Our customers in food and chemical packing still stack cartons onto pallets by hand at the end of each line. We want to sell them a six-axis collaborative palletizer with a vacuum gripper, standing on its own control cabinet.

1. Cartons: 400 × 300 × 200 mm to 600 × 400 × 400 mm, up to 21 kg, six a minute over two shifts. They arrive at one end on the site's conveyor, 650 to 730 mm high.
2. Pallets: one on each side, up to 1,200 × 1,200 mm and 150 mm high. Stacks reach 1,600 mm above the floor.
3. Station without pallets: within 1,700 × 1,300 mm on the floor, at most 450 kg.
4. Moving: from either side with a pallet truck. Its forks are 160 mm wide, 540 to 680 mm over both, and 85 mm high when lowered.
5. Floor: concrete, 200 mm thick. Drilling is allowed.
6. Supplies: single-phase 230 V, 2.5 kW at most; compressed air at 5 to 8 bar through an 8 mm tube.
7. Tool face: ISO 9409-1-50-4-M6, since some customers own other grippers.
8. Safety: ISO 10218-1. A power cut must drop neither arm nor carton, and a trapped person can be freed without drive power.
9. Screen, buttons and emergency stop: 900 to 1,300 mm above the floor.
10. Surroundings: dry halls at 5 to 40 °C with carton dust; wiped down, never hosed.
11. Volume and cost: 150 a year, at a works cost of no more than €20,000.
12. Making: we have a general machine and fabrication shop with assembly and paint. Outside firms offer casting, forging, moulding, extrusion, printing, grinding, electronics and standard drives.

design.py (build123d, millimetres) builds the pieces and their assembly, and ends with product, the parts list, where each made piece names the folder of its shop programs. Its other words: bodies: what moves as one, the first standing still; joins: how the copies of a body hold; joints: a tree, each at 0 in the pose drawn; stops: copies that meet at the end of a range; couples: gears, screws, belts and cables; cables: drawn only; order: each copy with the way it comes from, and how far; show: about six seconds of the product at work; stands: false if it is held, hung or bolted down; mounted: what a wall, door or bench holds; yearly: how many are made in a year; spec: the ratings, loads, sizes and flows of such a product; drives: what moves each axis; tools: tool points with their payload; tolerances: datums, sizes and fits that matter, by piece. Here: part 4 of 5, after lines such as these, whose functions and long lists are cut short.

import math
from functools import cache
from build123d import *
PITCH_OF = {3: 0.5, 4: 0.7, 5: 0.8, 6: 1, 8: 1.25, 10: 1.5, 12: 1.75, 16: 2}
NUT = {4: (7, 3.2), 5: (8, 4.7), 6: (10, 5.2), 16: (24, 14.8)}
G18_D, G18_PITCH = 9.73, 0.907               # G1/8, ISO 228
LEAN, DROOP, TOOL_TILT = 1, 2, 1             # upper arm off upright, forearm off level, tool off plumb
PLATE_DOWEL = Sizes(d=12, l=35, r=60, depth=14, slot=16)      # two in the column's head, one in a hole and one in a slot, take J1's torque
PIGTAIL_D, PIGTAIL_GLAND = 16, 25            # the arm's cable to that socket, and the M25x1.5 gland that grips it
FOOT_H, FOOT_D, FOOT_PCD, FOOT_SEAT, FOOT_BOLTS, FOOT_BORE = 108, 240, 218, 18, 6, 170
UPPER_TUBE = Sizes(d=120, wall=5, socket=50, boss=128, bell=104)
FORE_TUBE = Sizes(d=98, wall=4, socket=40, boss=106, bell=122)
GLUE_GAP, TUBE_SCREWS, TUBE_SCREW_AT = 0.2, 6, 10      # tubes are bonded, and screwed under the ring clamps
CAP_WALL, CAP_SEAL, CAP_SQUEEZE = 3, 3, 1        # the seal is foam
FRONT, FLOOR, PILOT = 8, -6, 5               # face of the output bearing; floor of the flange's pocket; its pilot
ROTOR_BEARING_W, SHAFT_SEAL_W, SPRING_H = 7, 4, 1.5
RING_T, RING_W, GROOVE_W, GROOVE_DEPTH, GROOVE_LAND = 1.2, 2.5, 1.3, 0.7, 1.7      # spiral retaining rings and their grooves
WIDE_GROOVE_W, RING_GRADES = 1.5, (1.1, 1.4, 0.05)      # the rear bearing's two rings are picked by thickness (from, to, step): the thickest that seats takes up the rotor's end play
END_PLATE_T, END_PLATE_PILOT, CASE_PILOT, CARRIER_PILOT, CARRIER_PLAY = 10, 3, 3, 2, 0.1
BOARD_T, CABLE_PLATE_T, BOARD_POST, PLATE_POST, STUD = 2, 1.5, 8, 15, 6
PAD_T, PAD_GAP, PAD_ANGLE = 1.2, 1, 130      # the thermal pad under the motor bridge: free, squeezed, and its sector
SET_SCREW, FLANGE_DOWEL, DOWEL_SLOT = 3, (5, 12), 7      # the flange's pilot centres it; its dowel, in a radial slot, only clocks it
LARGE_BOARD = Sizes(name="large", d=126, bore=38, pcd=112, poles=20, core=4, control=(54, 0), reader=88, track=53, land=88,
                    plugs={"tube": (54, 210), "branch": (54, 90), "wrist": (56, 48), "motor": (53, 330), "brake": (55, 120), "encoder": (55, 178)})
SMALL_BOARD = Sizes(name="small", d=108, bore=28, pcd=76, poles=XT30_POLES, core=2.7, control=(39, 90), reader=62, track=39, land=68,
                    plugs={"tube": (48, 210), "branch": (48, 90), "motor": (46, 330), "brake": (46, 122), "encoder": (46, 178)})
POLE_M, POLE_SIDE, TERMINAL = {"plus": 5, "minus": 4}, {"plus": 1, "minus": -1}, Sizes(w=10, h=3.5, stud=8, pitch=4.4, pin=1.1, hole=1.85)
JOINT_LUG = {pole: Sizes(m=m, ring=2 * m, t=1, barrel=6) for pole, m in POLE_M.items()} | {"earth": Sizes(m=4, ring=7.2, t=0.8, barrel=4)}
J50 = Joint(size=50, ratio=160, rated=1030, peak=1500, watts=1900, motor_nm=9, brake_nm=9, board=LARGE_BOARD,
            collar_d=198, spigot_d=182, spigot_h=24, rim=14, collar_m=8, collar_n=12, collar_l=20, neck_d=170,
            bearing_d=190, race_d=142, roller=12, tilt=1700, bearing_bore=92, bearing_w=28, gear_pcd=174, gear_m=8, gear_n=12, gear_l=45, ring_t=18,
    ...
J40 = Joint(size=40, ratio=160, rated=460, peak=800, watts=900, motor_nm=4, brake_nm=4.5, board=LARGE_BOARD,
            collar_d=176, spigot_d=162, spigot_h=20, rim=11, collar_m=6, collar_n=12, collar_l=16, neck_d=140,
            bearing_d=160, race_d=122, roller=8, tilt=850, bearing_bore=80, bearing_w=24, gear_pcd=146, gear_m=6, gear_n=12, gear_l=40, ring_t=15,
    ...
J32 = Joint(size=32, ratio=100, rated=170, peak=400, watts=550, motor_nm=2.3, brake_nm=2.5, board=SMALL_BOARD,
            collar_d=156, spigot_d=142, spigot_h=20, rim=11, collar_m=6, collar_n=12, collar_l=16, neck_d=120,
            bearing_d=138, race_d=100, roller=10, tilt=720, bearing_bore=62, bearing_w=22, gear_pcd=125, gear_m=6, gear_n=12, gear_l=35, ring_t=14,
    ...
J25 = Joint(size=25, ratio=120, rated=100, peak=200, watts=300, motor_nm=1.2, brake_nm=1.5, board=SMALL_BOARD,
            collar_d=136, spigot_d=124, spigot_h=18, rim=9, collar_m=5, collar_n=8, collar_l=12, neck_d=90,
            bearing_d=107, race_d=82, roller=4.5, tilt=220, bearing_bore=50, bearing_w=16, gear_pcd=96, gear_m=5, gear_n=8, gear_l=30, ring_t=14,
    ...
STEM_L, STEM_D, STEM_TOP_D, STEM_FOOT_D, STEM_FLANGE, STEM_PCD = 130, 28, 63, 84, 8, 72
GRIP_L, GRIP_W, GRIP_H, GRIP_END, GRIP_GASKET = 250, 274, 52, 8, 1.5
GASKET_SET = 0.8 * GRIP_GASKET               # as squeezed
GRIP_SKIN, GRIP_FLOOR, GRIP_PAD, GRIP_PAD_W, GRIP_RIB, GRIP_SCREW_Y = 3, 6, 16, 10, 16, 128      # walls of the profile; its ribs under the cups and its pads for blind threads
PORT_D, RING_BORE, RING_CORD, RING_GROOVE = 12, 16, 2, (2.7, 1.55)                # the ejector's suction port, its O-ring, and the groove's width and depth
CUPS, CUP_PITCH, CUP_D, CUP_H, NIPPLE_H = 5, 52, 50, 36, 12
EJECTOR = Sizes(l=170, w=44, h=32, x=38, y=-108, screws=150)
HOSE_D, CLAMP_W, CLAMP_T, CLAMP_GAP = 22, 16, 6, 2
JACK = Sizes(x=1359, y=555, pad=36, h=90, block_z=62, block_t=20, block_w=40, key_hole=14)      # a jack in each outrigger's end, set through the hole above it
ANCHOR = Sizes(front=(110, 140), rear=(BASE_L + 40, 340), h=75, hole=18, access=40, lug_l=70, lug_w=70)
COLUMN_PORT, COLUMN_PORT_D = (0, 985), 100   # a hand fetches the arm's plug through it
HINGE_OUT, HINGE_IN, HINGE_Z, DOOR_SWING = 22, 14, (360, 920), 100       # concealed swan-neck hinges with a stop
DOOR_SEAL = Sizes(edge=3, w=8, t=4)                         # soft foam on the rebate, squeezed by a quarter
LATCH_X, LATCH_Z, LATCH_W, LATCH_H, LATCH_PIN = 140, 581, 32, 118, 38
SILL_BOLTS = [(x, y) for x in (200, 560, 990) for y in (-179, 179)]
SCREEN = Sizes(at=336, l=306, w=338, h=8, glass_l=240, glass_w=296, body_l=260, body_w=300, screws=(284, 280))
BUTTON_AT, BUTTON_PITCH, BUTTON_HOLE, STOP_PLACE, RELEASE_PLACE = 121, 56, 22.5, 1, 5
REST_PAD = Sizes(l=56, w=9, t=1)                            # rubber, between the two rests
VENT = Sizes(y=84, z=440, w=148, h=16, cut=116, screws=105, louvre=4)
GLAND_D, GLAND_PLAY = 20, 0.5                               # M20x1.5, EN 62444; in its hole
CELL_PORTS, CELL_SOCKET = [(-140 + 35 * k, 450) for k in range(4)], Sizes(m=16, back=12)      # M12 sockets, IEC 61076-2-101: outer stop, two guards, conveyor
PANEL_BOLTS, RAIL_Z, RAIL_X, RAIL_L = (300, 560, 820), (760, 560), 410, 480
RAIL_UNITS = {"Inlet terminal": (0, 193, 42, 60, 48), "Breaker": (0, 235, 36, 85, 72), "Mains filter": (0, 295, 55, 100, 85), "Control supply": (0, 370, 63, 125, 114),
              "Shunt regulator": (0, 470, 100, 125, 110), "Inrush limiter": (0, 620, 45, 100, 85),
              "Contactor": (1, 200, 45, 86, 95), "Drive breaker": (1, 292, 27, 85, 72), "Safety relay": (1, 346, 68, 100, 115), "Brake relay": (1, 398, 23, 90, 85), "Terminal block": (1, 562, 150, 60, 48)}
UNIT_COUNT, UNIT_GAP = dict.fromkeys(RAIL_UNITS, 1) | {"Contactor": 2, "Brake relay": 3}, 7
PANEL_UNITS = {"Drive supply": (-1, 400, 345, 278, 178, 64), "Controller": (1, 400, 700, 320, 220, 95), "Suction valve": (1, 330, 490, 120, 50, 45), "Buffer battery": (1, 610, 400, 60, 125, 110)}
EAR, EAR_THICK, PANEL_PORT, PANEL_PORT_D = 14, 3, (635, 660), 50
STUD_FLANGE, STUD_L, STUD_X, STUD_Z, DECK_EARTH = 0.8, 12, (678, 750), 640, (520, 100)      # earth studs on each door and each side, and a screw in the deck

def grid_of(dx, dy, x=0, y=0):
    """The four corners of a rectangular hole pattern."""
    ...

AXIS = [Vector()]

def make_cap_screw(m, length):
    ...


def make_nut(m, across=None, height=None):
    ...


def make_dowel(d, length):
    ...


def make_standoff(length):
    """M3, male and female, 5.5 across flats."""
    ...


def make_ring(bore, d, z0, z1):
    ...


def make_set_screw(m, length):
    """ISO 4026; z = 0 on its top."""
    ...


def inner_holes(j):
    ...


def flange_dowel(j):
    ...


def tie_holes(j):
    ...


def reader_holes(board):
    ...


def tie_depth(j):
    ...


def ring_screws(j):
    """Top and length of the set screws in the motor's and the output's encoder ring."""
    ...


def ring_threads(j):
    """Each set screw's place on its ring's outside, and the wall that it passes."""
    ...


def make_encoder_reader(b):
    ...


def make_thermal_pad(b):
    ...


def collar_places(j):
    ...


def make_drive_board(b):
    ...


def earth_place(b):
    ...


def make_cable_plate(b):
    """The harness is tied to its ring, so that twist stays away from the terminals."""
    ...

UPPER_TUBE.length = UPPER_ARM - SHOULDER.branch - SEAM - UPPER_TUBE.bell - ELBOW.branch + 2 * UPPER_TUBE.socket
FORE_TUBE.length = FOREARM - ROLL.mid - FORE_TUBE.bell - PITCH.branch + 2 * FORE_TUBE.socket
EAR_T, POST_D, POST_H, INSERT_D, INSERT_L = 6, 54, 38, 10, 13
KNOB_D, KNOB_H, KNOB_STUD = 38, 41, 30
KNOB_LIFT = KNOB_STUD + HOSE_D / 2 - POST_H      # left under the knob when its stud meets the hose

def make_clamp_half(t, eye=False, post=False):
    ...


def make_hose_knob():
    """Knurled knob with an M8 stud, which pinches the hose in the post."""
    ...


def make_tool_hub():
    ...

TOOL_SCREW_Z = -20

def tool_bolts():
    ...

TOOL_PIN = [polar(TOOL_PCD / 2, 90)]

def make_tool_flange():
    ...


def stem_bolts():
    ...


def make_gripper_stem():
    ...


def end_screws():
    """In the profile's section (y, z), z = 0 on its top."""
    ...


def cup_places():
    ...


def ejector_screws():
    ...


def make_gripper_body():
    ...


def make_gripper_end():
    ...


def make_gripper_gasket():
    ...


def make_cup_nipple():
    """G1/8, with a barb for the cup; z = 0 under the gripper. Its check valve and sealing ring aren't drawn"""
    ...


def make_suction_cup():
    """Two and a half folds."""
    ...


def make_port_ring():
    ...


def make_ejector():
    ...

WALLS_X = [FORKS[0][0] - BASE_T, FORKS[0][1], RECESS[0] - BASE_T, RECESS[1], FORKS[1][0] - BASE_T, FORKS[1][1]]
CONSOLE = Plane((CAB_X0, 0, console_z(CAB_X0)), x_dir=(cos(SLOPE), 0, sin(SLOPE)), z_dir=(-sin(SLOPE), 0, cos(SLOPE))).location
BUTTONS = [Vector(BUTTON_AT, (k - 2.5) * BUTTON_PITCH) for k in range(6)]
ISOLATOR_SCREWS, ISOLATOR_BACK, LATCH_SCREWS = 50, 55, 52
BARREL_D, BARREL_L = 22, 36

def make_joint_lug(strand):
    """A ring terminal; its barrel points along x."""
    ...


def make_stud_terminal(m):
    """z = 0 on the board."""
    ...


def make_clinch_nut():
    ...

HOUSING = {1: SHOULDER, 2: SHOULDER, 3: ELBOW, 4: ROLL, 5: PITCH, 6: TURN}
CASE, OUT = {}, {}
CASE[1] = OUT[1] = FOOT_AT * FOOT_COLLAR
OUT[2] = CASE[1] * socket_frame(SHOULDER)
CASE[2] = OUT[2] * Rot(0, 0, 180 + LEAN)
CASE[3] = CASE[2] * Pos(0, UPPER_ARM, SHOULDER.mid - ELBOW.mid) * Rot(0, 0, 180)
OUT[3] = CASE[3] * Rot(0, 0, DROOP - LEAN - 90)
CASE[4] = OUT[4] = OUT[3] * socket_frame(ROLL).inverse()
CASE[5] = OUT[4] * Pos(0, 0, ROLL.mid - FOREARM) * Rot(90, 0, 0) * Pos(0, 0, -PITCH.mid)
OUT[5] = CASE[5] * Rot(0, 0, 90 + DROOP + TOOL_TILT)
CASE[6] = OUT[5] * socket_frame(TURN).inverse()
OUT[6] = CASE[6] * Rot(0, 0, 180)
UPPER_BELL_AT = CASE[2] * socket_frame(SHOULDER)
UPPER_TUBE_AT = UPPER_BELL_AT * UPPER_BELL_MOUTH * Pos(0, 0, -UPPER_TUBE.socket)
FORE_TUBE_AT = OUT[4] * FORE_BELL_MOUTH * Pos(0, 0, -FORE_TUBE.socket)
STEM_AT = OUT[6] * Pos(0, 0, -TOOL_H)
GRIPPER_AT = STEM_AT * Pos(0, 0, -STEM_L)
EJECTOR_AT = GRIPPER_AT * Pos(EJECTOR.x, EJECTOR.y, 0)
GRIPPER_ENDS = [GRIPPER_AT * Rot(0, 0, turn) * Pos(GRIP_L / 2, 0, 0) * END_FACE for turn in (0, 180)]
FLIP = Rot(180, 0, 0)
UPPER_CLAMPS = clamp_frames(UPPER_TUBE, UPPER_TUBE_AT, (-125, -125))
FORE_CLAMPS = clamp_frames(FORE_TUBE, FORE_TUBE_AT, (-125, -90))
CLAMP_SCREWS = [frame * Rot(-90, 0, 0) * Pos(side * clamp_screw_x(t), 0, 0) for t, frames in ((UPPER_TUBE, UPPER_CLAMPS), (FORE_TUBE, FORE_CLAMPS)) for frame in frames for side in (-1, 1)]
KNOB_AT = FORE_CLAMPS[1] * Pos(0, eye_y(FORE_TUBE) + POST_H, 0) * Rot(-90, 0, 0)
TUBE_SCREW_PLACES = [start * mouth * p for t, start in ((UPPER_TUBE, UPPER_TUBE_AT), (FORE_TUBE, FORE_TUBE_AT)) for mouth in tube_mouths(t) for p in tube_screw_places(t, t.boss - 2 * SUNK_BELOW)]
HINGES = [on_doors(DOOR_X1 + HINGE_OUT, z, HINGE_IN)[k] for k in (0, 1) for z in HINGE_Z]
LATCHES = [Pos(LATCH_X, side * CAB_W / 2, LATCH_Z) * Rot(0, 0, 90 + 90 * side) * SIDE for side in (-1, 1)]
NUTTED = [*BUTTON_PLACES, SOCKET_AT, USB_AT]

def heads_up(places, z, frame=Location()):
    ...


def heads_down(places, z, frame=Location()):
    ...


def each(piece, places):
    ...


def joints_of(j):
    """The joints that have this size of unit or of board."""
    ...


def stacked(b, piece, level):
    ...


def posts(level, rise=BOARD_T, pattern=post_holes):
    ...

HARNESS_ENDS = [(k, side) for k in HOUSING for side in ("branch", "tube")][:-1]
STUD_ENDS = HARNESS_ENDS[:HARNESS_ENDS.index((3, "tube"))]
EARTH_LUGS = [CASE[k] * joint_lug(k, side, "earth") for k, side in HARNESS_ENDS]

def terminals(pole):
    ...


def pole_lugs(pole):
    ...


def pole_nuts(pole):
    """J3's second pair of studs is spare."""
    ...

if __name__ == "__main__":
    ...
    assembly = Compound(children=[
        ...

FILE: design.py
        *stacked(SMALL_BOARD, make_encoder_reader(SMALL_BOARD), "z_reader"),  # Encoder reader small
        *stacked(SMALL_BOARD, make_drive_board(SMALL_BOARD), "z_board"),  # Drive board small
        *stacked(SMALL_BOARD, make_cable_plate(SMALL_BOARD), "z_cable_plate"),  # Cable plate small
        *stacked(LARGE_BOARD, make_thermal_pad(LARGE_BOARD), "z_board"),  # Thermal pad large
        *stacked(SMALL_BOARD, make_thermal_pad(SMALL_BOARD), "z_board"),  # Thermal pad small
        *each(make_cap_screw(3, 8), [p * FLIP for p in posts("z_reader", 0, reader_holes)]),  # Reader screw
        *each(make_set_screw(SET_SCREW, 8), [CASE[k] * ring_screws(h.joint)[0][0] for k, h in HOUSING.items()]),  # Motor ring screw
        *each(make_set_screw(SET_SCREW, 4), [OUT[k] * ring_screws(h.joint)[1][0] for k, h in HOUSING.items()]),  # Output ring screw
        *each(make_dowel(*FLANGE_DOWEL), [p for k, h in HOUSING.items() for p in heads_up(flange_dowel(h.joint), FRONT - FLANGE_DOWEL[1] / 2, OUT[k])]),  # Flange dowel
        *each(make_stud_terminal(POLE_M["plus"]), terminals("plus")),  # Plus terminal
        *each(make_stud_terminal(POLE_M["minus"]), terminals("minus")),  # Minus terminal
        *each(make_joint_lug("plus"), pole_lugs("plus")),  # Plus lug
        *each(make_joint_lug("minus"), pole_lugs("minus")),  # Minus lug
        *each(make_nut(POLE_M["plus"]), pole_nuts("plus")),  # Plus nut
        *each(make_nut(POLE_M["minus"]), pole_nuts("minus")),  # Minus nut
        *each(make_clinch_nut(), [CASE[k] * Pos(earth_place(h.joint.board)) * Pos(0, 0, h.joint.z_cable_plate) * FLIP for k, h in HOUSING.items()]),  # Joint earth nut
        *each(make_joint_lug("earth"), EARTH_LUGS),  # Joint earth lug
        *each(make_cap_screw(4, 6), [lug * Pos(0, 0, JOINT_LUG["earth"].t) for lug in EARTH_LUGS[1::2] + EARTH_LUGS[-1:]]),  # Joint earth screw
        *each(make_standoff(BOARD_POST), posts("z_shelf", 0)),  # Board post
        *each(make_standoff(PLATE_POST), posts("z_board")),  # Plate post
        *each(make_cap_screw(3, 8), posts("z_cap", 3)),  # Cap screw
        # Tool flange and gripper
        OUT[6] * make_tool_hub(),  # Wrist hub-1
        OUT[6] * make_tool_flange(),  # Tool flange-1
        *each(make_cap_screw(5, 40), heads_down(inner_holes(J25), TOOL_SCREW_Z, OUT[6])),  # Tool screw
        *each(make_dowel(6, 14), heads_up(TOOL_PIN, -6, STEM_AT)),  # Tool dowel
        STEM_AT * make_gripper_stem(),  # Gripper stem-1
        *each(make_cap_screw(6, 20), heads_down(tool_bolts(), -STEM_FLANGE, STEM_AT)),  # Stem screw
        GRIPPER_AT * make_gripper_body(),  # Gripper body-1
        *each(make_cap_screw(5, 16), heads_up(stem_bolts(), STEM_FLANGE, GRIPPER_AT)),  # Gripper screw
        *each(make_gripper_gasket(), GRIPPER_ENDS),  # Gripper gasket
        *each(make_gripper_end(), [p * Pos(0, 0, GASKET_SET) for p in GRIPPER_ENDS]),  # Gripper end

        *each(make_cap_screw(4, 16), [p for end in GRIPPER_ENDS for p in heads_up(end_screws(), GASKET_SET + GRIP_END - 4.5, end)]),  # End screw
        *each(make_cup_nipple(), heads_up(cup_places(), -GRIP_H, GRIPPER_AT)),  # Cup nipple
        *each(make_suction_cup(), heads_up(cup_places(), -GRIP_H - NIPPLE_H, GRIPPER_AT)),  # Suction cup
        EJECTOR_AT * Pos(0, 0, RING_GROOVE[1] / 2) * make_port_ring(),  # Ejector O-ring-1
        EJECTOR_AT * make_ejector(),  # Vacuum ejector-1
        *each(make_cap_screw(4, 35), heads_up(ejector_screws(), EJECTOR.h - 4, GRIPPER_AT)),  # Ejector screw
        # Ring clamps
        *each(make_clamp_half(UPPER_TUBE, eye=True), UPPER_CLAMPS),  # Upper hose clamp
        *each(make_clamp_half(UPPER_TUBE), [p * Rot(0, 0, 180) for p in UPPER_CLAMPS]),  # Upper clamp strap
        FORE_CLAMPS[0] * make_clamp_half(FORE_TUBE, eye=True),  # Forearm hose clamp-1
        FORE_CLAMPS[1] * make_clamp_half(FORE_TUBE, eye=True, post=True),  # Hose post-1
        *each(make_clamp_half(FORE_TUBE), [p * Rot(0, 0, 180) for p in FORE_CLAMPS]),  # Forearm clamp strap
        KNOB_AT * make_ring(8, INSERT_D, -INSERT_L, 0),  # Post insert-1
        KNOB_AT * Pos(0, 0, KNOB_LIFT) * make_hose_knob(),  # Hose knob-1
        *each(make_cap_screw(4, 16), [p * Pos(0, 0, CLAMP_GAP / 2 + EAR_T) for p in CLAMP_SCREWS]),  # Clamp screw
    ])


# ================================================================ The product
WHITE, BLACK, STEEL = "#f3f1e8 paint", "#16191d plastic", "blackened steel"
S235, DC01, ALU, CAST = "mild steel S235", "steel DC01", "aluminium 6061-T6", "aluminium A356"
LINKS = ["station", "shoulder", "upper arm", "elbow", "forearm", "wrist", "tool"]
AXES = {1: "base", 2: "shoulder", 3: "elbow", 4: "forearm roll", 5: "wrist pitch", 6: "tool roll"}
CASE_BODY = {k: LINKS[k if k < 3 else k - 1] for k in AXES}
OUT_BODY = {k: LINKS[k - 1 if k < 3 else k] for k in AXES}
HOUSING_COPY = {1: "Shoulder housing-1", 2: "Shoulder housing-2", 3: "Elbow housing-1", 4: "Forearm roll housing-1", 5: "Wrist pitch housing-1", 6: "Wrist roll housing-1"}
ELBOW_BENT = 90 + DROOP - LEAN
# These are the bare arm's ranges. With the hose fitted, the controller's safe limits are J1 -165 to 135, J4 +-45, J5 -30 to 135 and J6 +-180 from the pose as drawn;
# it also keeps the arm off the cabinet and off itself. Each pallet lies against its outrigger, 100 clear of the base's side.
RANGE = {k: [-165 - ELBOW_BENT, 165 - ELBOW_BENT] if k == 3 else [-360, 360] for k in AXES}
SPEED = {k: 120 if k < 4 else 180 for k in AXES}
ABOVE, BELOW = [0, 0, 1], [0, 0, -1]
pieces, joins, joints, couples, drives, closing = {}, [], [], [], [], []
bodies = {name: [] for name in LINKS}


def made(name, material, finish, **more):
    pieces[name] = {"folder": name.lower().replace(" ", "_"), "material": material, "finish": finish, **more}


def bought(name, what, finish=None, grams=None, material=None, **more):
    pieces[name] = {key: value for key, value in dict(bought=what, finish=finish, grams=grams, material=material, **more).items() if value is not None}


def screw(name, m, length, standard="ISO4762"):
    bought(name, f"{standard} M{m}x{length}", STEEL)


def threads(places, d, z0, z1, male=False, pitch=None):
    return [{"male": male, "d": d, "pitch": pitch or PITCH_OF[d], "from": [p.X, p.Y, z0], "to": [p.X, p.Y, z1]} for p in map(Vector, places)]


def standoff(name, length):
    bought(name, f"hex standoff M3x{length}, male and female", "brass", round(0.17 * length, 1), "brass", threads=threads(AXIS, 3, 0, -STUD, True) + threads(AXIS, 3, length, length - STUD - 0.5))


def some(name, count, first=1):
    return [f"{name}-{k}" for k in range(first, first + count)]


def point(frame, *at):
    return [round(v, 3) for v in (frame * Pos(*at)).position]


def way(frame, x=0, y=0, z=1):
    return [round(v, 6) for v in ((frame * Pos(x, y, z)).position - frame.position).normalized()]


def put(copies, direction=None, travel=None, **more):
    return {"put": [copies] if isinstance(copies, str) else copies, **({"from": direction, "travel": travel} if direction else {}), **more}


def one_by_one(copies, frames, travel, z=1):
    return [put(copy, way(frame, z=z), travel) for copy, frame in zip(copies, frames)]


def group(name, *steps):
    return {"group": name, "steps": list(steps)}


def join(kind, copies, *others):
    joins.extend([copy, other, kind] for copy in ([copies] if isinstance(copies, str) else copies) for other in others)


# ---------------------------------------------------------------- Pieces of the joints
for j in (J50, J40, J32, J25):
    s, g = j.size, j.grams
    gear = f"strain wave reducer unit size {s}, {j.ratio}:1, hollow, flange {j.bearing_d}, with crossed roller bearing for {j.tilt} N m of tilt: rollers {j.roller} on {j.race_d}"
    motor, brake = f"frameless torque motor {j.stator_d} mm, 48 V {j.watts} W, {j.motor_nm} N m", f"spring-applied brake 48 V, {j.brake_nm} N m"
    ball = f"ball bearing {j.rotor_bearing}-2RS C3, {j.journal}x{j.rotor_bearing_d}x{ROTOR_BEARING_W}"
    tube_ball, z_end = f"ball bearing {j.tube_bearing}-2RS, {j.tube_end}x{j.tube_bearing_d}x{j.tube_bearing_w}", j.z_gear + CASE_PILOT
    tapped = {"Output bearing inner": threads(inner_holes(j), j.inner_m, FRONT, j.z_back), "Circular spline": threads(tie_holes(j), j.tie_m, z_end, z_end - tie_depth(j))}
    for name, grams in zip(("Output bearing outer", "Output bearing inner", "Circular spline", "Flexspline", "Wave generator"), g["gear"]):
        bought(f"{name} {s}", gear, "steel", grams, "steel", threads=tapped.get(name))
    bought(f"Tube bearing outer {s}", tube_ball, "steel", round(0.55 * g["tube_ball"]), "steel")
    bought(f"Tube bearing inner {s}", tube_ball, "steel", round(0.45 * g["tube_ball"]), "steel")
    for name, seat in (("Cam", f"{j.seat_d} shaft"), ("Shaft", f"{j.journal} shaft"), ("Bore", f"{j.rotor_bearing_d} bore")):
        thick = f"{RING_T} thick" if name == "Cam" else "selective, {} to {} thick in steps of {}".format(*RING_GRADES)
        bought(f"{name} ring {s}", f"spiral retaining ring for a {seat}, {thick}", STEEL, material="spring steel", flexible=True)
    bought(f"Motor stator {s}", motor, "copper", g["stator"], "steel")
    bought(f"Motor rotor {s}", motor, STEEL, g["rotor"], "steel")
    bought(f"Rotor bearing outer {s}", ball, "steel", round(0.55 * g["ball"]), "steel")
    bought(f"Rotor bearing inner {s}", ball, "steel", round(0.45 * g["ball"]), "steel")
    bought(f"Wave spring {s}", f"bearing preload wave washer for a {j.rotor_bearing_d} bore, free height 3", "steel", 3, "spring steel", flexible=True)
    bought(f"Shaft seal {s}", f"shaft lip seal G {j.journal}x{j.shaft_seal_d}x{SHAFT_SEAL_W}", "black rubber", 4, "rubber NBR")
    bought(f"Output seal {s}", f"shaft lip seal {j.neck_d}x{j.bearing_d}x5.5", "black rubber", s // 2, "rubber NBR")
    bought(f"Tube seal {s}", f"shaft lip seal G {j.tube_d}x{j.tube_seal_d}x{j.tube_seal_w}", "black rubber", 2, "rubber NBR")
    bought(f"Brake {s}", brake, STEEL, round(0.9 * g["brake"]), "steel")
    bought(f"Brake disc {s}", brake, "steel", round(0.1 * g["brake"]), "steel")
    fast, slow = ([{"male": False, "d": SET_SCREW, "pitch": PITCH_OF[SET_SCREW], "from": point(place, 0, 0, 0), "to": point(place, 0, 0, -wall)}] for place, wall in ring_threads(j))
    bought(f"Motor encoder ring {s}", f"magnetic incremental encoder ring {j.board.track + 8} on a hub, bore {j.encoder_d}", STEEL, material="steel", threads=fast)
    bought(f"Output encoder ring {s}", f"magnetic absolute encoder ring {j.board.track} on a hub, 20 bit, bore {j.tube_end}", STEEL, material="steel", threads=slow)
    bought(f"Cap seal {s}", f"self-adhesive closed-cell EPDM foam strip, {CAP_SEAL} mm", "black rubber", material="foam")
    standoff(f"Cap post {s}", j.cap_post)
    for name, m, length in (("Gear", j.gear_m, j.gear_l), ("Tie", j.tie_m, j.tie_l), ("Brake", j.brake_m, j.brake_l), ("Flange", j.inner_m, j.inner_l), ("Carrier", 4, j.carrier_l)):
        screw(f"{name} screw {s}", m, length)
    screw(f"Collar screw {s}", j.collar_m, j.collar_l, "ISO10642")
    made(f"Rotor shaft {s}", "alloy steel 42CrMo4", "steel")
    made(f"Cable tube {s}", "alloy steel 42CrMo4", "steel")
    made(f"Output flange {s}", "aluminium 7075-T6", "aluminium")
    for name in ("Motor case", "Bearing plate", "Board carrier"):
        made(f"{name} {s}", ALU, "aluminium")
    made(f"Joint band {s}", "ABS", "#f3f1e8 plastic", flexible=True)
    made(f"Cap {s}", "ABS", BLACK)
for b in (LARGE_BOARD, SMALL_BOARD):
    bought(f"Encoder reader {b.name}", f"reading board for nested magnetic encoder rings {b.track} and {b.track + 8}, gap 0.3 to 1.3, with non-volatile turn counter, 5 V", "#1d4f8f plastic", 25, "FR4")
    bought(f"Thermal pad {b.name}", f"thermal pad {PAD_T} mm, 6 W/mK, self-adhesive, cut to shape", "grey rubber", material="silicone")
    made(f"Drive board {b.name}", "FR4", "green plastic")
    made(f"Cable plate {b.name}", "aluminium 5052-H32", "aluminium")
standoff("Board post", BOARD_POST)
standoff("Plate post", PLATE_POST)
screw("Motor ring screw", SET_SCREW, 8, "ISO4026")
screw("Output ring screw", SET_SCREW, 4, "ISO4026")
bought("Joint earth lug", "ring terminal M4, 2.5 mm2", "steel", 1, "copper")
bought("Joint earth nut", "CLINCH M4")
screw("Joint earth screw", 4, 6)
for pole, m in POLE_M.items():
    bought(f"{pole.title()} terminal", f"board terminal with stud M{m}, nine pins, 85 A, tinned", "steel", 5, "brass", threads=threads(AXIS, m, TERMINAL.h, TERMINAL.h + TERMINAL.stud, True))
    bought(f"{pole.title()} lug", f"ring terminal M{m}, 6 mm2", "steel", 2, "copper")
    bought(f"{pole.title()} nut", f"nut M{m} with captive conical spring washer", "zinc steel", material="steel", threads=threads(AXIS, m, 0, NUT[m][1]))

# ---------------------------------------------------------------- Pieces of links, gripper and station
for name in ("Arm foot", "Shoulder housing", "Elbow housing", "Forearm roll housing", "Wrist pitch housing", "Wrist roll housing"):
    made(name, CAST, WHITE)
for name in ("Upper arm bell", "Forearm bell", "Upper arm tube", "Forearm tube"):
    made(name, ALU, WHITE)
for name in ("Base deck", "Near base side", "Far base side", "Base front", "Base rear", "Cross wall", "Outrigger end", "Jack block", "Foot beam", "Anchor lug", "Caster shelf", "Column", "Column foot", "Column head", "Gusset", "Cabinet sill"):
    made(name, S235, WHITE)
for name in ("Near cabinet side", "Far cabinet side", "Cabinet top", "Cabinet brow", "Cabinet apron", "Cabinet niche", "Cabinet rear", "Door", "Door rib", "Door frame", "Door stop", "Pendant rest"):
    made(name, DC01, WHITE)
for name in ("Backplate", "Backplate bracket", "Gland bracket"):
    made(name, "galvanised steel DX51D", "zinc steel")
for name in ("Upper hose clamp", "Upper clamp strap", "Forearm hose clamp", "Forearm clamp strap", "Hose post"):
    made(name, "PA12", BLACK)
pieces["Bell band"] = pieces["Joint band 50"]
made("Mounting plate", ALU, "#16191d paint")
made("Tool flange", ALU, "#16191d paint")
made("Wrist hub", "aluminium 7075-T6", "aluminium")
made("Gripper stem", ALU, "aluminium")
made("Gripper body", "aluminium 6063-T6", "#e9e9e4 paint")
made("Gripper end", ALU, "#16191d paint")
made("Gripper gasket", "rubber NBR", "black rubber")
# Every screw of arm and gripper that goes into metal, but for the caps', is set with medium thread lock; the faces round each gear's grease get flange sealant.
for name, m, length in (("Caster", 8, 16), ("Column", 16, 50), ("Backplate", 8, 12), ("Bracket", 4, 8), ("Rail", 4, 6), ("Unit", 4, 8), ("Sill", 8, 20), ("Earth", 6, 16), ("Screen", 4, 8), ("Isolator", 4, 8),
                        ("Fan", 4, 50), ("Plate", 16, 45), ("Foot", 10, 40), ("Socket", 4, 8), ("Gland bracket", 4, 12), ("Regulator", 4, 10), ("Reader", 3, 8), ("Tool", 5, 40), ("Stem", 6, 20), ("Gripper", 5, 16), ("Ejector", 4, 35)):
    screw(f"{name} screw", m, length)
screw("Bell screw", J50.collar_m, J50.collar_l, "ISO10642")
screw("Latch screw with thread lock", 4, 6)
bought("End screw", "ISO4762 M4x16", "zinc steel")
bought("Clamp screw", "thread-forming screw for plastics 4x16, socket head", STEEL, material="steel", threads=threads(AXIS, 4, 0, -16, True, -1.8))
bought("Cap screw", "sealing screw M3x8, hex drive, O-ring under the head", STEEL, material="steel", threads=threads(AXIS, 3, 0, -8, True))
screw("Tube screw", 4, 8, "ISO10642")
for name, what in (("Foot nut", "ISO4032 M16"), ("Column nut", "ISO4032 M16"), ("Earth nut", "ISO4032 M6"), ("Ejector O-ring", f"ORING {RING_BORE}x{RING_CORD}"), ("Foot dowel", "ISO2338 8x20"), ("Tool dowel", "ISO2338 6x14"),
                   ("Anchor nut", "ISO4032 M16"), ("Anchor washer", "ISO7089 M16"), ("Plate washer", "ISO7089 M16"), ("Regulator nut", "ISO4032 M4"),
                   ("Plate dowel", f"ISO2338 {PLATE_DOWEL.d}x{PLATE_DOWEL.l}"), ("Flange dowel", "ISO2338 {}x{}".format(*FLANGE_DOWEL))):
    bought(name, what)
BARREL = threads(AXIS, BARREL_D, 0, -BARREL_L, True, 1)
bought("Levelling foot", "machine foot M16x66, pad 80", "zinc steel", 450, "steel", threads=threads(AXIS, 16, 14, 80, True))
bought("Outrigger jack", f"levelling screw M16 with locking patch, hex drive on top, pad {JACK.pad}", "zinc steel", 190, "steel", threads=threads(AXIS, 16, 12, JACK.h, True))
bought("Floor anchor", "bonded floor anchor rod M16x200, 8.8", "zinc steel", material="steel", threads=threads(AXIS, 16, 0, ANCHOR.h, True))
bought("Deck plug", f"blanking plug for a {ANCHOR.access} hole", "black rubber", material="rubber EPDM")
bought("Door seal", f"self-adhesive soft PU foam strip {DOOR_SEAL.w}x{DOOR_SEAL.t}", "black rubber", material="foam")
bought("Pendant pad", f"self-adhesive rubber bumper strip {REST_PAD.w}x{REST_PAD.t}, cut {REST_PAD.l} long", "black rubber", material="rubber EPDM")
bought("Arm socket", "keyed circular panel socket M40, 3 contacts of 70 A and 8 of 7 A", "zinc steel", 220, "zinc")
bought("Arm plug", "keyed circular cable plug M40, 3 contacts of 70 A and 8 of 7 A", "zinc steel", 260, "zinc")
bought("Arm gland", f"cable gland M{PIGTAIL_GLAND}x1.5 for 11 to 17", BLACK, 18, threads=threads(AXIS, PIGTAIL_GLAND, 0, -9, True, 1.5))
bought("Arm gland nut", f"flat lock nut M{PIGTAIL_GLAND}x1.5", "steel", 10, "brass", threads=threads(AXIS, PIGTAIL_GLAND, 0, 4, False, 1.5))
bought("Cell socket", "panel socket M12, A-coded, 8 poles, 24 V, thread M16x1.5", "steel", 20, "brass", threads=threads(AXIS, CELL_SOCKET.m, 0, -CELL_SOCKET.back, True, 1.5))
bought("Cell socket nut", "lock nut M16x1.5", "steel", 4, "brass", threads=threads(AXIS, CELL_SOCKET.m, 0, 4, False, 1.5))
bought("Levelling caster", "levelling caster 80, 500 kg", "#16191d paint", 1250, "steel")
bought("DIN rail", f"DIN rail 35x7.5, {RAIL_L} long", "zinc steel", 168, "steel")
bought("Backplate grommet", f"open grommet for a {PANEL_PORT_D} hole", "black rubber", material="rubber EPDM")
bought("Column grommet", f"open grommet for a {COLUMN_PORT_D} hole", "black rubber", material="rubber EPDM")
bought("Earth stud", f"weld stud ISO 13918 PT M6x{STUD_L}, coppered", "copper", material=S235, threads=threads(AXIS, 6, STUD_FLANGE, STUD_L, True))
bought("Earth lock washer", "serrated lock washer DIN 6798 A 6.4", "zinc steel", 0.4, "steel")
bought("Earth lug", "ring terminal M6, 6 mm2", "steel", 2, "copper")
bought("Inlet terminal", "covered terminal set 4 mm2, 230 V: L, N and two PE terminals, rail clip", "grey plastic", 70)
bought("Breaker", "circuit breaker, 2 poles, C16, 230 V, rail clip", "light grey plastic", 240)
bought("Drive breaker", "DC circuit breaker, 1 pole, C40, 60 V, with auxiliary contact, rail clip", "light grey plastic", 160)
bought("Mains filter", "mains filter 250 V 16 A, rail clip", "aluminium", 500)
bought("Control supply", "converter 48 V to 24 V 10 A, rail clip", "aluminium", 1000)
bought("Buffer battery", "buffer module 48 V 6 A, LiFePO4 100 Wh, with charger, protection, thermistor and fuses, wall mount", "dark grey plastic", 1300)
bought("Shunt regulator", "shunt regulator 54 V with pulse resistor 0.47 ohm: 300 W lasting, 115 A for 0.5 s, rail clip", "aluminium", 1300)
bought("Inrush limiter", "DC inrush limiter 48 V 63 A: resistor 4.7 ohm, bridged by its own relay after 0.1 s, rail clip", "grey plastic", 300)
bought("Contactor", "DC contactor 63 A, coil 24 V, with a mirror contact and an auxiliary NO contact for 48 V 3 A, rail clip", "dark grey plastic", 550)
bought("Safety relay", "configurable safety relay 24 V, PL e, 28 safe inputs, 8 timed safe outputs of 24 V 2 A, rail clip", "yellow plastic", 380)
bought("Brake relay", "relay with two force-guided changeover contacts for 48 V DC 6 A, coil 24 V, rail clip", "grey plastic", 90)
bought("Terminal block", "terminal block set 10 mm2 with earth terminals and four fuse terminals of 3 A, rail clip", "grey plastic", 450)
bought("Drive supply", "power supply 230 V to 48 V 52 A, 2500 W, with a contact that opens when mains or output fail", "aluminium", 4000)
bought("Controller", "robot controller 24 V 60 W, CAN FD master, two-channel safety monitor of speed and position, 16 inputs and 16 outputs", "dark grey paint", 4500)
bought("Air regulator", "filter regulator G3/8 with shut-off valve and gauge, 10 bar", "grey plastic", 650)
bought("Suction valve", "twin 3/2 solenoid valve 24 V 2 W, suction normally open", "aluminium", 420)
bought("Hinge leaf", "concealed weld-on swan-neck hinge with stop, pin 6", "steel", 190, S235)
bought("Hinge pin", "concealed weld-on swan-neck hinge with stop, pin 6", "steel", 75, S235)
bought("Latch body", "flat lever cam latch with detent and key lock, 118x32", BLACK, 110, "zinc", threads=threads([(0, side * LATCH_SCREWS) for side in (-1, 1)], 4, 0, 5.5))
bought("Latch lever", "flat lever cam latch with detent and key lock, 118x32", BLACK, 50, "zinc")
bought("Latch cam", "flat lever cam latch with detent and key lock, 118x32", "zinc steel", 35, "steel")
bought("Touchscreen", "touch panel 15 inch, 24 V 20 W", "#3d3a33 plastic", 2600, threads=threads(grid_of(*SCREEN.screws), 4, 0, SCREEN.h - 1))
bought("Screen glass", "touch panel 15 inch, 24 V 20 W", "#a5a196 plastic", 270)
bought("Push button", "push button 22 mm, 24 V", "stainless steel", 35, threads=BARREL)
bought("Release key switch", "key switch 22 mm, spring return, two NO contacts, 24 V", "stainless steel", 60, threads=BARREL)
bought("Emergency stop button", "emergency stop button 22 mm, two NC contacts, 24 V", "#d0282e plastic", 55, threads=BARREL)
bought("Network socket", "panel socket RJ45, 22 mm", "light grey plastic", 30, threads=BARREL)
bought("USB socket", "panel socket USB, 22 mm", "light grey plastic", 25, threads=BARREL)
bought("Gland", "cable gland M20x1.5 for 6 to 12", BLACK, 12, threads=threads(AXIS, GLAND_D, 0, -9, True, 1.5))
bought("Gland nut", "lock nut M20x1.5", "steel", 8, "brass", threads=threads(AXIS, GLAND_D, 0, 5, False, 1.5))
bought("Panel nut", "panel nut M22x1", "steel", 8, "brass", threads=threads(AXIS, BARREL_D, 0, 5, False, 1))
bought("Hose elbow", "conduit elbow M25x1.5", BLACK, 35, threads=threads(AXIS, 25, 0, -12, True, 1.5))
bought("Elbow nut", "lock nut M25x1.5", "steel", 12, "brass", threads=threads(AXIS, 25, 0, 5, False, 1.5))
bought("Isolator switch", "rotary isolator switch for a padlock, 4 poles, 25 A at 230 V or 48 V DC", "#e3b81e plastic", 210, threads=threads(grid_of(ISOLATOR_SCREWS, ISOLATOR_SCREWS), 4, 0, 10))
bought("Isolator knob", "rotary isolator switch for a padlock, 4 poles, 25 A at 230 V or 48 V DC", "#b81c1c plastic", 20)
bought("Vent grille", "louvred filter grille 148", "#e4e1d4 plastic", 170, "ABS", threads=threads(grid_of(VENT.screws, VENT.screws), 4, 0, VENT.h - VENT.louvre - 0.8))
bought("Fan", "fan 120x38, 24 V 6 W", BLACK, 260)
bought("Cup nipple", "suction cup fitting G1/8 with check valve and sealing ring", "aluminium", 9, "aluminium", threads=threads(AXIS, G18_D, 0, GRIP_FLOOR, True, G18_PITCH))
bought("Suction cup", f"bellows suction cup {CUP_D} mm, 2.5 folds", "#1f62b0 rubber", 15, "silicone")
bought("Vacuum ejector", "multi-stage vacuum ejector with silencer, check valve and vacuum switch 24 V", "#e9e9e4 plastic", 380)
bought("Post insert", "knurled threaded insert M8x13", "brass", 4, "brass", threads=threads(AXIS, 8, 0, -INSERT_L))
bought("Hose knob", f"knurled knob {KNOB_D} with stud M8x{KNOB_STUD}", BLACK, 40, threads=threads(AXIS, 8, 0, -KNOB_STUD, True))


# ---------------------------------------------------------------- One joint: bodies, joins, drive and the steps that build it
def part(k, name, count=1):
    """Joint k's copies of a piece that comes in the joint's size."""
    j = HOUSING[k].joint
    return some(f"{name} {j.size}", count, joints_of(j).index(k) * count + 1)


def joint_steps(k):
    """The drive is built and tried on the bench, from the gear to the reader, and goes into its housing as one; it comes out again with no bond broken."""
    j, frame, housing = HOUSING[k].joint, CASE[k], HOUSING_COPY[k]
    rear, front, far = way(frame), way(frame, z=-1), HOUSING[k].length + 40
    (outer, inner, spline, flex, cam, case, stator, magnets, shaft, shaft_seal, tube_seal, spring, plate, brake, disc, fast_ring, slow_ring, seal, tube, cap_seal, cap,
     cam_ring, shaft_ring, bore_ring, tube_outer, tube_inner, carrier) = (part(k, name)[0] for name in (
        "Output bearing outer", "Output bearing inner", "Circular spline", "Flexspline", "Wave generator", "Motor case", "Motor stator", "Motor rotor", "Rotor shaft", "Shaft seal", "Tube seal", "Wave spring",
        "Bearing plate", "Brake", "Brake disc", "Motor encoder ring", "Output encoder ring", "Output seal", "Cable tube", "Cap seal", "Cap",
        "Cam ring", "Shaft ring", "Bore ring", "Tube bearing outer", "Tube bearing inner", "Board carrier"))
    reader, board, cable_plate, pad = (f"{name} {j.board.name}-{joints_of(j.board).index(k) + 1}" for name in ("Encoder reader", "Drive board", "Cable plate", "Thermal pad"))
    fast_screw, slow_screw, dowel, earth_nut, earth_screw = (f"{name}-{k}" for name in ("Motor ring screw", "Output ring screw", "Flange dowel", "Joint earth nut", "Joint earth screw"))
    ends = [n for n, end in enumerate(HARNESS_ENDS, 1) if end[0] == k]
    earth_lugs, lugs = [f"Joint earth lug-{n}" for n in ends], [f"{pole.title()} lug-{n}" for pole in POLE_M for n in ends if n <= len(STUD_ENDS)]
    studs, nuts = ([f"{pole.title()} {name}-{n}" for pole in POLE_M for n in ends if j.board is LARGE_BOARD] for name in ("terminal", "nut"))
    outers, inners = part(k, "Rotor bearing outer", 2), part(k, "Rotor bearing inner", 2)
    gear_screws, tie_screws, brake_screws, carrier_bolts = part(k, "Gear screw", j.gear_n), part(k, "Tie screw", 4), part(k, "Brake screw", 3), part(k, "Carrier screw", 3)
    reader_screws, board_posts, plate_posts, cap_screws = (some(name, 3, 3 * k - 2) for name in ("Reader screw", "Board post", "Plate post", "Cap screw"))
    cap_posts = part(k, "Cap post", 3)
    if k < 6:
        flange, flange_screws = part(k, "Output flange")[0], part(k, "Flange screw", j.inner_n)
        bodies[OUT_BODY[k]] += part(k, "Collar screw", j.collar_n) + part(k, "Joint band")
    else:
        flange, flange_screws = "Wrist hub-1", []
    bodies[CASE_BODY[k]] += [housing, outer, spline, case, stator, shaft_seal, spring, plate, bore_ring, brake, seal, cap_seal, cap, carrier, tube_outer, reader, pad, board, cable_plate, earth_nut, earth_screw,
                             *outers, *gear_screws, *tie_screws, *brake_screws, *carrier_bolts, *reader_screws, *board_posts, *plate_posts, *cap_posts, *cap_screws, *earth_lugs, *studs, *lugs, *nuts]
    bodies[OUT_BODY[k]] += [inner, flex, flange, dowel, tube, tube_inner, slow_ring, slow_screw, *flange_screws]
    bodies[f"J{k} rotor"] = [shaft, magnets, cam, cam_ring, shaft_ring, disc, fast_ring, fast_screw, tube_seal, *inners]
    join("glue", magnets, shaft)
    join("glue", stator, case)
    join("glue", tube, inner)
    join("glue", pad, carrier)
    join("glue", cap_seal, housing)
    join("press", [*inners, tube_seal], shaft)
    join("press", tube_inner, tube)
    join("press", dowel, inner)
    join("press", shaft_seal, case)
    join("press", seal, housing)
    join("press", earth_nut, cable_plate)
    join("solder", studs, board)
    joints.append({"name": AXES[k], "type": "hinge", "on": LINKS[k - 1], "moves": LINKS[k], "at": point(frame, 0, 0, FRONT + j.bearing_w / 2), "axis": rear, "range": RANGE[k]})
    joints.append({"name": f"J{k} rotor", "type": "hinge", "on": CASE_BODY[k], "moves": f"J{k} rotor", "at": point(frame, 0, 0, j.z_stack), "axis": rear})
    couples.append({"follows": f"J{k} rotor", "drive": AXES[k], "ratio": j.ratio if k < 3 else -j.ratio, "between": [cam, flex], "unit": True})
    drives.append({"joint": AXES[k], "by": [stator, magnets], "rated": j.rated, "peak": j.peak, "speed": SPEED[k], "brake": True})
    closing.extend(put(copies, rear, 60) for copies in (lugs, nuts, *earth_lugs, earth_screw) if copies)
    closing.extend([put(cap_seal, rear, 140), put(cap, rear, 140), put(cap_screws, rear, 20)])
    return [group(f"J{k} rotor", put(shaft), put(tube_seal, front, 10), put(magnets, rear, 120), put([outers[0], inners[0]], front, 50)),
            group(f"J{k} plate", put(plate), put([outers[1], inners[1]], front, 20), put(bore_ring, in_place="wound")),
            group(f"J{k} motor", put(case), put(shaft_seal, front, 15), put(stator, rear, 80), put(spring, rear, 90), put(f"@J{k} rotor", rear, 130), put(f"@J{k} plate", rear, 60),
                  put(shaft_ring, in_place="wound"), put(cam, front, 30), put(cam_ring, in_place="wound")),
            group(f"J{k} carrier", put(carrier), put(reader, front, 50), put(reader_screws, front, 50)),
            # The reducer's maker presses the dowel with an anvil under the inner ring's bare back, and then closes the unit.
            group(f"J{k} gear", put([outer, inner]), put(dowel, front, 15), put(flex, rear, 20), put(spline, rear, 70)),
            group(f"J{k} drive", put(f"@J{k} gear"), put(tube, rear, 80), put(f"@J{k} motor", rear, 200), put(tie_screws, rear, 110),
                  put([brake, disc], rear, 70), put(brake_screws, rear, 40), put(fast_ring, rear, 40), put(fast_screw, way(frame, 1, 0, 0), 20), put(slow_ring, rear, 40), put(slow_screw, way(OUT[k], 1, 0, 0), 20),
                  put([tube_outer, tube_inner], rear, 20), put(f"@J{k} carrier", rear, 70), put(carrier_bolts, rear, 60)),
            *[group(f"J{k} board", put(board), put(studs, rear, 10))] * bool(studs),
            group(f"J{k} cable plate", put(cable_plate), put(earth_nut, front, 10)),
            group(f"J{k}", put(housing), put(f"@J{k} drive", front, far), put(gear_screws, front, 70), put(seal, front, 20), put(flange, front, 30), *[put(flange_screws, front, 70)] * (k < 6),
                  put(pad, rear, 120), put(board_posts, rear, 120), put(f"@J{k} board" if studs else board, rear, 120), put(plate_posts, rear, 120), put(f"@J{k} cable plate", rear, 120), put(cap_posts, rear, 120))]


def collar_steps(frame, j, screws, band, collar):
    join("glue", band, collar)      # self-adhesive: it peels off to reach the screws
    return [*one_by_one(screws, [frame * p for p in collar_places(j)], 30), put(band, in_place="wound")]


def seam_steps(k, collar):
    j = HOUSING[k].joint
    return collar_steps(OUT[k], j, part(k, "Collar screw", j.collar_n), part(k, "Joint band")[0], collar)


def tube_screw_steps(end):
    first = end * TUBE_SCREWS
    return one_by_one(some("Tube screw", TUBE_SCREWS, first + 1), TUBE_SCREW_PLACES[first:], 20)


def tube_steps(n, t, frame, tube, bell, k):
    """The tube goes into its bell, and joint k closes it."""
    join("glue", [bell, HOUSING_COPY[k]], tube)
    return [put(tube, way(frame), t.socket + 10), *tube_screw_steps(2 * n), put(f"@J{k}", way(frame), t.socket + 10), *tube_screw_steps(2 * n + 1)]


def clamp_steps(k, frame, half, strap, boss):
    join("clamp", half, boss)
    out, back = way(frame, 0, 1, 0), way(frame, 0, -1, 0)
    return [put(half, out, 90), put(strap, back, 90), put(some("Clamp screw", 2, 2 * k + 1), out, 140)]


# ---------------------------------------------------------------- Station: MAG fillet welds in base and column; the cabinet's seams are TIG welded and ground, ribs and stops spot welded
SIDES, CAB_SIDES, WALLS = ["Near base side-1", "Far base side-1"], ["Near cabinet side-1", "Far cabinet side-1"], some("Cross wall", len(WALLS_X))
join("weld", SIDES + WALLS + ["Base front-1", "Base rear-1"], "Base deck-1")
join("weld", WALLS + ["Base front-1"] + some("Foot beam", 2), *SIDES)
join("weld", "Foot beam-1", "Base front-1")
join("weld", ["Foot beam-2", *some("Outrigger end", 2), *some("Anchor lug", 2)], "Base rear-1")
join("weld", ["Column foot-1", "Column head-1"], "Column-1")
join("weld", some("Gusset", 4), "Column-1", "Column foot-1")
join("weld", [f"Cabinet {name}-1" for name in ("top", "brow", "apron", "niche", "rear", "sill")], *CAB_SIDES)
join("weld", ["Cabinet brow-1", "Cabinet rear-1", *some("Pendant rest", 2)], "Cabinet top-1")
join("weld", ["Cabinet brow-1", "Cabinet apron-1"], "Cabinet niche-1")
join("glue", "Screen glass-1", "Touchscreen-1")
join("glue", "Pendant pad-1", "Cabinet top-1")
stops, side_steps, door_steps, hanging = [], [], [], []

for k, (side, name) in enumerate(((-1, "near"), (1, "far"))):
    n, inward, outward = k + 1, [0, -side, 0], [0, side, 0]
    door, ribs, leaves, pins, latch_screws = f"Door-{n}", *(some(piece, 2, 2 * k + 1) for piece in ("Door rib", "Hinge leaf", "Hinge pin", "Latch screw with thread lock"))
    join("weld", [f"Outrigger end-{n}", f"Anchor lug-{n}"], SIDES[k])
    join("weld", f"Jack block-{n}", f"Outrigger end-{n}", SIDES[k], "Base rear-1")
    join("weld", f"Caster shelf-{n}", "Cross wall-3", "Cross wall-4")
    studs, washers, nuts, lugs = *(some(f"Earth {piece}", 2, 2 * k + 1) for piece in ("stud", "lock washer", "nut")), some("Earth lug", 3, 3 * k + 1)
    join("weld", [f"Door frame-{n}", *pins, studs[1]], CAB_SIDES[k])
    join("weld", [f"Door frame-{n}", *pins], f"Door stop-{n}")
    join("glue", f"Door seal-{n}", f"Door stop-{n}")
    join("press", f"Deck plug-{n}", "Base deck-1")
    join("weld", [*ribs, *leaves, studs[0]], door)
    bodies[f"{name} door"] = [door, f"Latch body-{n}", *ribs, *leaves, *latch_screws, studs[0], washers[0], lugs[0], nuts[0]]
    bodies[f"{name} latch"] = [f"Latch lever-{n}", f"Latch cam-{n}"]
    joints.append({"name": f"{name} door", "type": "hinge", "on": "station", "moves": f"{name} door", "at": point(HINGES[2 * k], 0, 0, 0), "axis": [0, 0, -side], "range": [0, DOOR_SWING],
                   "after": {f"{name} latch": 90}, "holds_by": "hand"})
    joints.append({"name": f"{name} latch", "type": "hinge", "on": f"{name} door", "moves": f"{name} latch", "at": point(LATCHES[k], 0, LATCH_PIN, 0), "axis": [0, 1, 0], "range": [0, 90],
                   "holds_by": [f"Latch body-{n}", f"Latch lever-{n}"]})
    stops += [{"joint": f"{name} door", "at": DOOR_SWING, "between": [leaves[0], pins[0]]}]
    side_steps += [group(f"{name} side", put(CAB_SIDES[k]), put(f"Door frame-{n}", inward, 20), put(f"Door stop-{n}", inward, 20))]
    door_steps += [group(f"{name} door", put(door), put(ribs, inward, 30)), put(f"@{name} door", outward, 40), put(studs, inward, 30),
                   *[put([leaf, pin], path=[[0, -90 * side, 0], [0, 0, -800]]) for leaf, pin in zip(leaves, pins)]]
    from_inside = [[0, -50 * side, 0], [0, 0, -600]]
    hanging += [put(f"Door seal-{n}", in_place="wound"), put([f"Latch body-{n}", f"Latch lever-{n}"], outward, 40), put(latch_screws, path=from_inside), put(f"Latch cam-{n}", path=from_inside),
                *[put(copies, path=from_inside) for copies in (washers, lugs[:2], lugs[2], nuts)]]
join("press", "Backplate grommet-1", "Backplate-1")
join("press", "Column grommet-1", "Column-1")
for name in RAIL_UNITS:
    join("clamp", some(name, UNIT_COUNT[name]), f"DIN rail-{RAIL_UNITS[name][0] + 1}")
NUTTED_COPIES = some("Push button", len(BUTTONS) - 2) + ["Network socket-1", "USB socket-1"]
NUTTED_COPIES.insert(STOP_PLACE, "Emergency stop button-1")
NUTTED_COPIES.insert(RELEASE_PLACE, "Release key switch-1")
FORE, AFT, NEAR, FAR = [-1, 0, 0], [1, 0, 0], [0, -1, 0], [0, 1, 0]
station_steps = [
    group("base", put("Base deck-1"), put(WALLS, BELOW, 180), put(some("Caster shelf", 2), BELOW, 100), put(some("Foot beam", 2), BELOW, 60), put(SIDES, BELOW, 180), put("Base front-1", FORE, 20),
          put("Base rear-1", AFT, 20), put(some("Outrigger end", 2), BELOW, 180), put(some("Jack block", 2), BELOW, 90), put(some("Anchor lug", 2), AFT, 90)),
    *[group(f"anchor {n}", put(f"Floor anchor-{n}"), put(f"Anchor nut-{n}", ABOVE, 70)) for n in range(1, 5)],
    group("foot 1", put("Levelling foot-1"), put("Foot nut-1", ABOVE, 70)), group("foot 2", put("Levelling foot-2"), put("Foot nut-2", ABOVE, 70)),
    group("foot 3", put("Levelling foot-3"), put("Foot nut-3", ABOVE, 70)), group("foot 4", put("Levelling foot-4"), put("Foot nut-4", ABOVE, 70)),
    group("column", put("Column foot-1"), put("Column-1", ABOVE, 20), put(some("Gusset", 2), FAR, 70), put(some("Gusset", 2, 3), NEAR, 70), put("Column head-1", ABOVE, 20)),
    group("stand", put("@base"), *[put(f"@foot {n}", BELOW, 80) for n in range(1, 5)], put(some("Outrigger jack", 2), BELOW, 100), put(some("Levelling caster", 2), BELOW, 90), put(some("Caster screw", 8), BELOW, 100),
          put("@column", ABOVE, 20), put(some("Column screw", 8), ABOVE, 70), put(some("Column nut", 8), BELOW, 180),
          *[put(f"@anchor {n}", BELOW, 80) for n in range(1, 5)], put(some("Anchor washer", 4), ABOVE, 160), put(some("Anchor nut", 4, 5), ABOVE, 160), put(some("Deck plug", 2), ABOVE, 20)),
    put("@stand"), put("Backplate-1", FORE, 60), put(some("Backplate screw", 3), FORE, 30), put("Backplate bracket-1", NEAR, 60), put(some("Backplate screw", 2, 4), ABOVE, 30), put(some("Bracket screw", 2), NEAR, 30),
    put("Backplate grommet-1", NEAR, 20), put("Column grommet-1", FORE, 20), *[put(copy, ABOVE, 20) for copy in ("Earth lock washer-5", "Earth lug-7", "Earth screw-1")],
    *[put(copy, NEAR, 20) for copy in ("Earth lock washer-6", *some("Earth lug", 2, 8), "Earth screw-2")], put("Earth nut-5", FAR, 20),
    put(some("DIN rail", 2), NEAR, 20), put(some("Rail screw", 4), NEAR, 20),
    *[put(copy, FORE, RAIL_L + 40) for name in reversed(RAIL_UNITS) for copy in reversed(some(name, UNIT_COUNT[name]))],
    put("Arm socket-1", FAR, 130), put(some("Socket screw", 4), FAR, 130), put("Arm plug-1", FAR, 130),
    *[step for k, (name, unit) in enumerate(PANEL_UNITS.items()) for step in (put(f"{name}-1", [0, unit[0], 0], 130), put(some("Unit screw", 4, 4 * k + 1), [0, unit[0], 0], 130))],
    *side_steps,
    group("shell", put("Cabinet sill-1"), put("@near side", NEAR, 60), put("@far side", FAR, 60), put("Cabinet rear-1", AFT, 20), put("Cabinet apron-1", FORE, 60), put("Cabinet niche-1", AFT, 40),
          put("Cabinet brow-1", FORE, 60), put("Cabinet top-1", ABOVE, 30), put(some("Pendant rest", 2), way(CONSOLE), 20), *door_steps),
    group("cabinet", put("@shell"), *hanging, put("Hose elbow-1", FAR, 20), put("Elbow nut-1", path=[[0, -190, 0], [0, 0, -900]]),
          put(["Touchscreen-1", "Screen glass-1"], way(CONSOLE), 60), put(some("Screen screw", 4), way(CONSOLE, z=-1), 20), put("Pendant pad-1", way(CONSOLE), 20),
          *one_by_one(NUTTED_COPIES, NUTTED, 50), *one_by_one(some("Panel nut", len(NUTTED)), NUTTED, 45, -1), put(some("Gland", 2), AFT, 50), put(some("Gland nut", 2), FORE, 45),
          put(some("Cell socket", len(CELL_PORTS)), AFT, 50), put(some("Cell socket nut", len(CELL_PORTS)), path=[[-50, 0, 0], [0, 0, -300]]),
          put(["Isolator switch-1", "Isolator knob-1"], FORE, 100), put(some("Isolator screw", 4), AFT, 70), put("Vent grille-1", FORE, 50), put("Fan-1", AFT, 20), put(some("Fan screw", 4), AFT, 60),
          put("Air regulator-1", AFT, 20), put(some("Regulator screw", 4), AFT, 100), put(some("Regulator nut", 4), path=[[-50, 0, 0], [0, 0, -450]])),
    put("@cabinet", ABOVE, 1020), put(some("Sill screw", len(SILL_BOLTS)), BELOW, 165)]

# ---------------------------------------------------------------- Arm and gripper
CUP_COUNT = CUPS * CUPS
bodies["upper arm"] += ["Upper arm bell-1", "Bell band-1", "Upper arm tube-1", *some("Bell screw", J50.collar_n), *some("Tube screw", 2 * TUBE_SCREWS), *some("Upper hose clamp", 2),
                        *some("Upper clamp strap", 2), *some("Clamp screw", 4)]
bodies["forearm"] += ["Forearm bell-1", "Forearm tube-1", *some("Tube screw", 2 * TUBE_SCREWS, 2 * TUBE_SCREWS + 1), "Forearm hose clamp-1", "Hose post-1", "Hose knob-1", "Post insert-1",
                      *some("Forearm clamp strap", 2), *some("Clamp screw", 4, 5)]
bodies["tool"] += ["Tool flange-1", "Tool dowel-1", "Gripper stem-1", "Gripper body-1", "Vacuum ejector-1", "Ejector O-ring-1", *some("Tool screw", J25.inner_n), *some("Stem screw", 4), *some("Gripper screw", 4), *some("Gripper gasket", 2),
                   *some("Gripper end", 2), *some("End screw", 8), *some("Cup nipple", CUP_COUNT), *some("Suction cup", CUP_COUNT), *some("Ejector screw", 2)]
join("press", "Post insert-1", "Hose post-1")      # it is knurled and melted in
join("press", some("Foot dowel", 2), "Mounting plate-1")
join("press", some("Plate dowel", 2), "Column head-1")
join("press", "Arm plug-1", "Arm socket-1")      # its coupling nut locks it
join("press", "Tool dowel-1", "Tool flange-1")
for nipple, cup in zip(some("Cup nipple", CUP_COUNT), some("Suction cup", CUP_COUNT)):
    join("press", cup, nipple)
ALONG_UPPER, ALONG_FORE, TOOL_UP, TOOL_DOWN = way(UPPER_TUBE_AT), way(FORE_TUBE_AT), way(OUT[6]), way(OUT[6], z=-1)
arm_steps = [
    *[step for k in AXES for step in joint_steps(k)],
    put(some("Plate dowel", 2), ABOVE, 30), put("Mounting plate-1", ABOVE, 20), put(some("Plate washer", 4), ABOVE, 30), put(some("Plate screw", 4), ABOVE, 80),
    group("cable grip", put("Gland bracket-1"), put("Arm gland-1", ABOVE, 20), put("Arm gland nut-1", BELOW, 20)),
    group("arm foot", put("Arm foot-1"), put("@cable grip", BELOW, 50), put(some("Gland bracket screw", 2), BELOW, 30)),
    put(some("Foot dowel", 2), ABOVE, 20), put("@arm foot", ABOVE, 60), put(some("Foot screw", FOOT_BOLTS), ABOVE, 140),
    put("@J1", ABOVE, 40), *seam_steps(1, "Arm foot-1"),
    put("@J2", way(OUT[2]), 40), *seam_steps(2, HOUSING_COPY[1]),
    put("Upper arm bell-1", ALONG_UPPER, 40), *collar_steps(UPPER_BELL_AT, J50, some("Bell screw", J50.collar_n), "Bell band-1", HOUSING_COPY[2]),
    *tube_steps(0, UPPER_TUBE, UPPER_TUBE_AT, "Upper arm tube-1", "Upper arm bell-1", 3),
    put("@J4", way(OUT[3], z=-1), 40), *seam_steps(3, HOUSING_COPY[4]),
    put("Forearm bell-1", ALONG_FORE, 40), *seam_steps(4, "Forearm bell-1"),
    *tube_steps(1, FORE_TUBE, FORE_TUBE_AT, "Forearm tube-1", "Forearm bell-1", 5),
    put("@J6", way(OUT[5], z=-1), 40), *seam_steps(5, HOUSING_COPY[6]),
    put("Tool flange-1", TOOL_DOWN, 20), put(some("Tool screw", J25.inner_n), TOOL_DOWN, 60), put("Tool dowel-1", TOOL_DOWN, 20), *closing,
    group("gripper", put("Gripper body-1"),
          *[step for k, end in enumerate(GRIPPER_ENDS) for step in (put(f"Gripper gasket-{k + 1}", way(end), 20), put(f"Gripper end-{k + 1}", way(end), 20), put(some("End screw", 4, 4 * k + 1), way(end), 30))],
          put(some("Cup nipple", CUP_COUNT), TOOL_DOWN, 20), put(some("Suction cup", CUP_COUNT), TOOL_DOWN, 20), put("Ejector O-ring-1", TOOL_UP, 20), put("Vacuum ejector-1", TOOL_UP, 20), put(some("Ejector screw", 2), TOOL_UP, 50),
          put("Gripper stem-1", TOOL_UP, 20), put(some("Gripper screw", 4), TOOL_UP, 30)),
    put("@gripper", TOOL_DOWN, 20), *[put(f"Stem screw-{k + 1}", path=[[25 * v for v in TOOL_DOWN], [220 * v for v in way(STEM_AT, *p)]]) for k, p in enumerate(tool_bolts())],
    *clamp_steps(0, UPPER_CLAMPS[0], "Upper hose clamp-1", "Upper clamp strap-1", "Upper arm bell-1"), *clamp_steps(1, UPPER_CLAMPS[1], "Upper hose clamp-2", "Upper clamp strap-2", HOUSING_COPY[3]),
    *clamp_steps(2, FORE_CLAMPS[0], "Forearm hose clamp-1", "Forearm clamp strap-1", "Forearm bell-1"), *clamp_steps(3, FORE_CLAMPS[1], "Hose post-1", "Forearm clamp strap-2", HOUSING_COPY[5]),
    put("Post insert-1", way(KNOB_AT), 20), put("Hose knob-1", way(KNOB_AT), 40)]

# Each line is a sheathed cable or a laced bundle with all its cores; only the 48 V cores, the earth wires and the fan's leads run singly. Ties and the boards' small plugs aren't drawn
# Mains, 230 V, 11 A at the most that the controller allows: cord > inlet terminal > isolator > breaker C16 > filter > drive supply.
# Earth: cord > PE of the inlet terminal > filter and drive supply; the same PE > its own screw in the backplate > terminal block > studs on both cabinet sides and both doors,
#   a screw in the deck, and a screw in each joint's cable plate.
# Drive rail, 48 V: drive supply (52 A) > DC breaker C40 > two contactors in series > inrush limiter > shunt regulator > terminal block > arm socket > each drive board's bridge in turn.
#   The limiter charges the boards' capacitors before the drives start; the shunt regulator takes the braking current of all axes at a stop.
#   The controller shares the supply among the axes: 40 A lasting, 52 A for seconds. Up to J3 it runs in FEP cores of 6 mm2 with lugs on studs of 85 A;
#   J3's board feeds the wrist through a 15 A fuse, cores of 2.5 mm2 and XT30 plugs of 15 A lasting.
# Gate line and brake line, 48 V, branch off behind the C40, each through a fuse of 3 A in the terminal block. They die with the drive rail: at a power cut, a trip, or the isolator.
#   Gate line > the auxiliary contacts of both contactors > control cable: the only supply of the gate drivers.
#   Brake line > brake relay 3 at rest > brake relays 2 and 1 in series > control cable: the only supply of the brake coils, 2 A in all; it also enables the gate supply.
# Buffered rail, 48 V 6 A: drive supply > buffer battery > the isolator's third and fourth pole > terminal block > control supply, and through a 3 A fuse the logic line to each board's
#   processor and encoders. It outlasts a power cut, but not the isolator: locked off, the arm is dead. The control cable has cores of 0.34 mm2 for the three lines and two returns, and the CAN FD pair.
# Control rail, 24 V 10 A: control supply > controller, safety relay, touchscreen, fan, suction valve, vacuum switch, cell sockets.
# Each drive board feeds its motor's three phases (size 50: 50 A rms at rated torque and 73 A at peak; size 32, on the small board: 13 A and 30 A), switches its brake, and reads both encoders at 5 V.
# Safety relay, 20 of 28 inputs: two each for the stop button, the outer stop (cell socket 1), two guards such as scanner, light curtain or gate (sockets 2 and 3), the key switch and the controller's
#   safety monitor; one each for the supply's contact, the C40's contact, the reset, and the NC contacts of two contactors and three brake relays. An empty socket reads as a stop.
#   7 of 8 outputs: those five coils, and two that make the safety monitor hold the tool to 250 mm/s while a guard's warning field is entered. The monitor compares each joint's two encoders.
#   A stop button or a guard allows 0.5 s of braking, then all five coils drop. The supply's contact, the C40's and the monitor drop them at once.
#   So torque is off and the brakes close, whatever the motors feed back and whatever the firmware does; a welded contact bars the reset.
# To free a person, the key is held turned. Only while both contactors read open, brake relay 3 changes the brake line over to the buffered rail (fuse 3 A) and the other two close;
#   the axis chosen on the screen is let go in pulses while a button is held, with no drive power.
# Buttons, the front sockets and the conveyor (cell socket 4) go to the controller. Air: inlet tube > regulator > valve > suction and blow-off tubes, which run in the hose with the vacuum switch's lead.
# The strands of the harness come made up, and are threaded one by one, the largest end first: XT30 plug 10.2 x 5.2, control plug 10 x 5, lugs 10 wide at most; the least bore is 12.
# The arm's cable hangs from the gland in its foot. As the arm is lowered its plug drops down the column, and is fetched through the hand hole once the foot is bolted.
# The hose slides in its eyes and is pinched at the wrist; its loop beside the cabinet pays out as J1 turns.
cables = []
ALONG_Z, BACK_Z = Vector(0, 0, 1), Vector(0, 0, -1)


def via(body, frame, at, direction=None):
    return body, Vector(point(frame, *at)), Vector(way(frame, *direction)) if direction is not None else None


def fixed(x, y, z, direction=None):
    return via("station", Location(), (x, y, z), direction)


def backwards(stops):
    return [(body, at, direction if direction is None else -direction) for body, at, direction in stops[::-1]]


def cable(d, colour, *stops):
    through = []
    for k, (body, at, direction) in enumerate(stops):
        if direction is None:
            direction = sum(((b[1] - a[1]).normalized() for a, b in zip(stops[max(k - 1, 0):k + 1], stops[max(k, 1):k + 2])), Vector()).normalized()
        through.append([body, list(at), [round(v, 4) for v in direction]])
    cables.append({"d": d, "finish": f"{colour} rubber", "through": through})
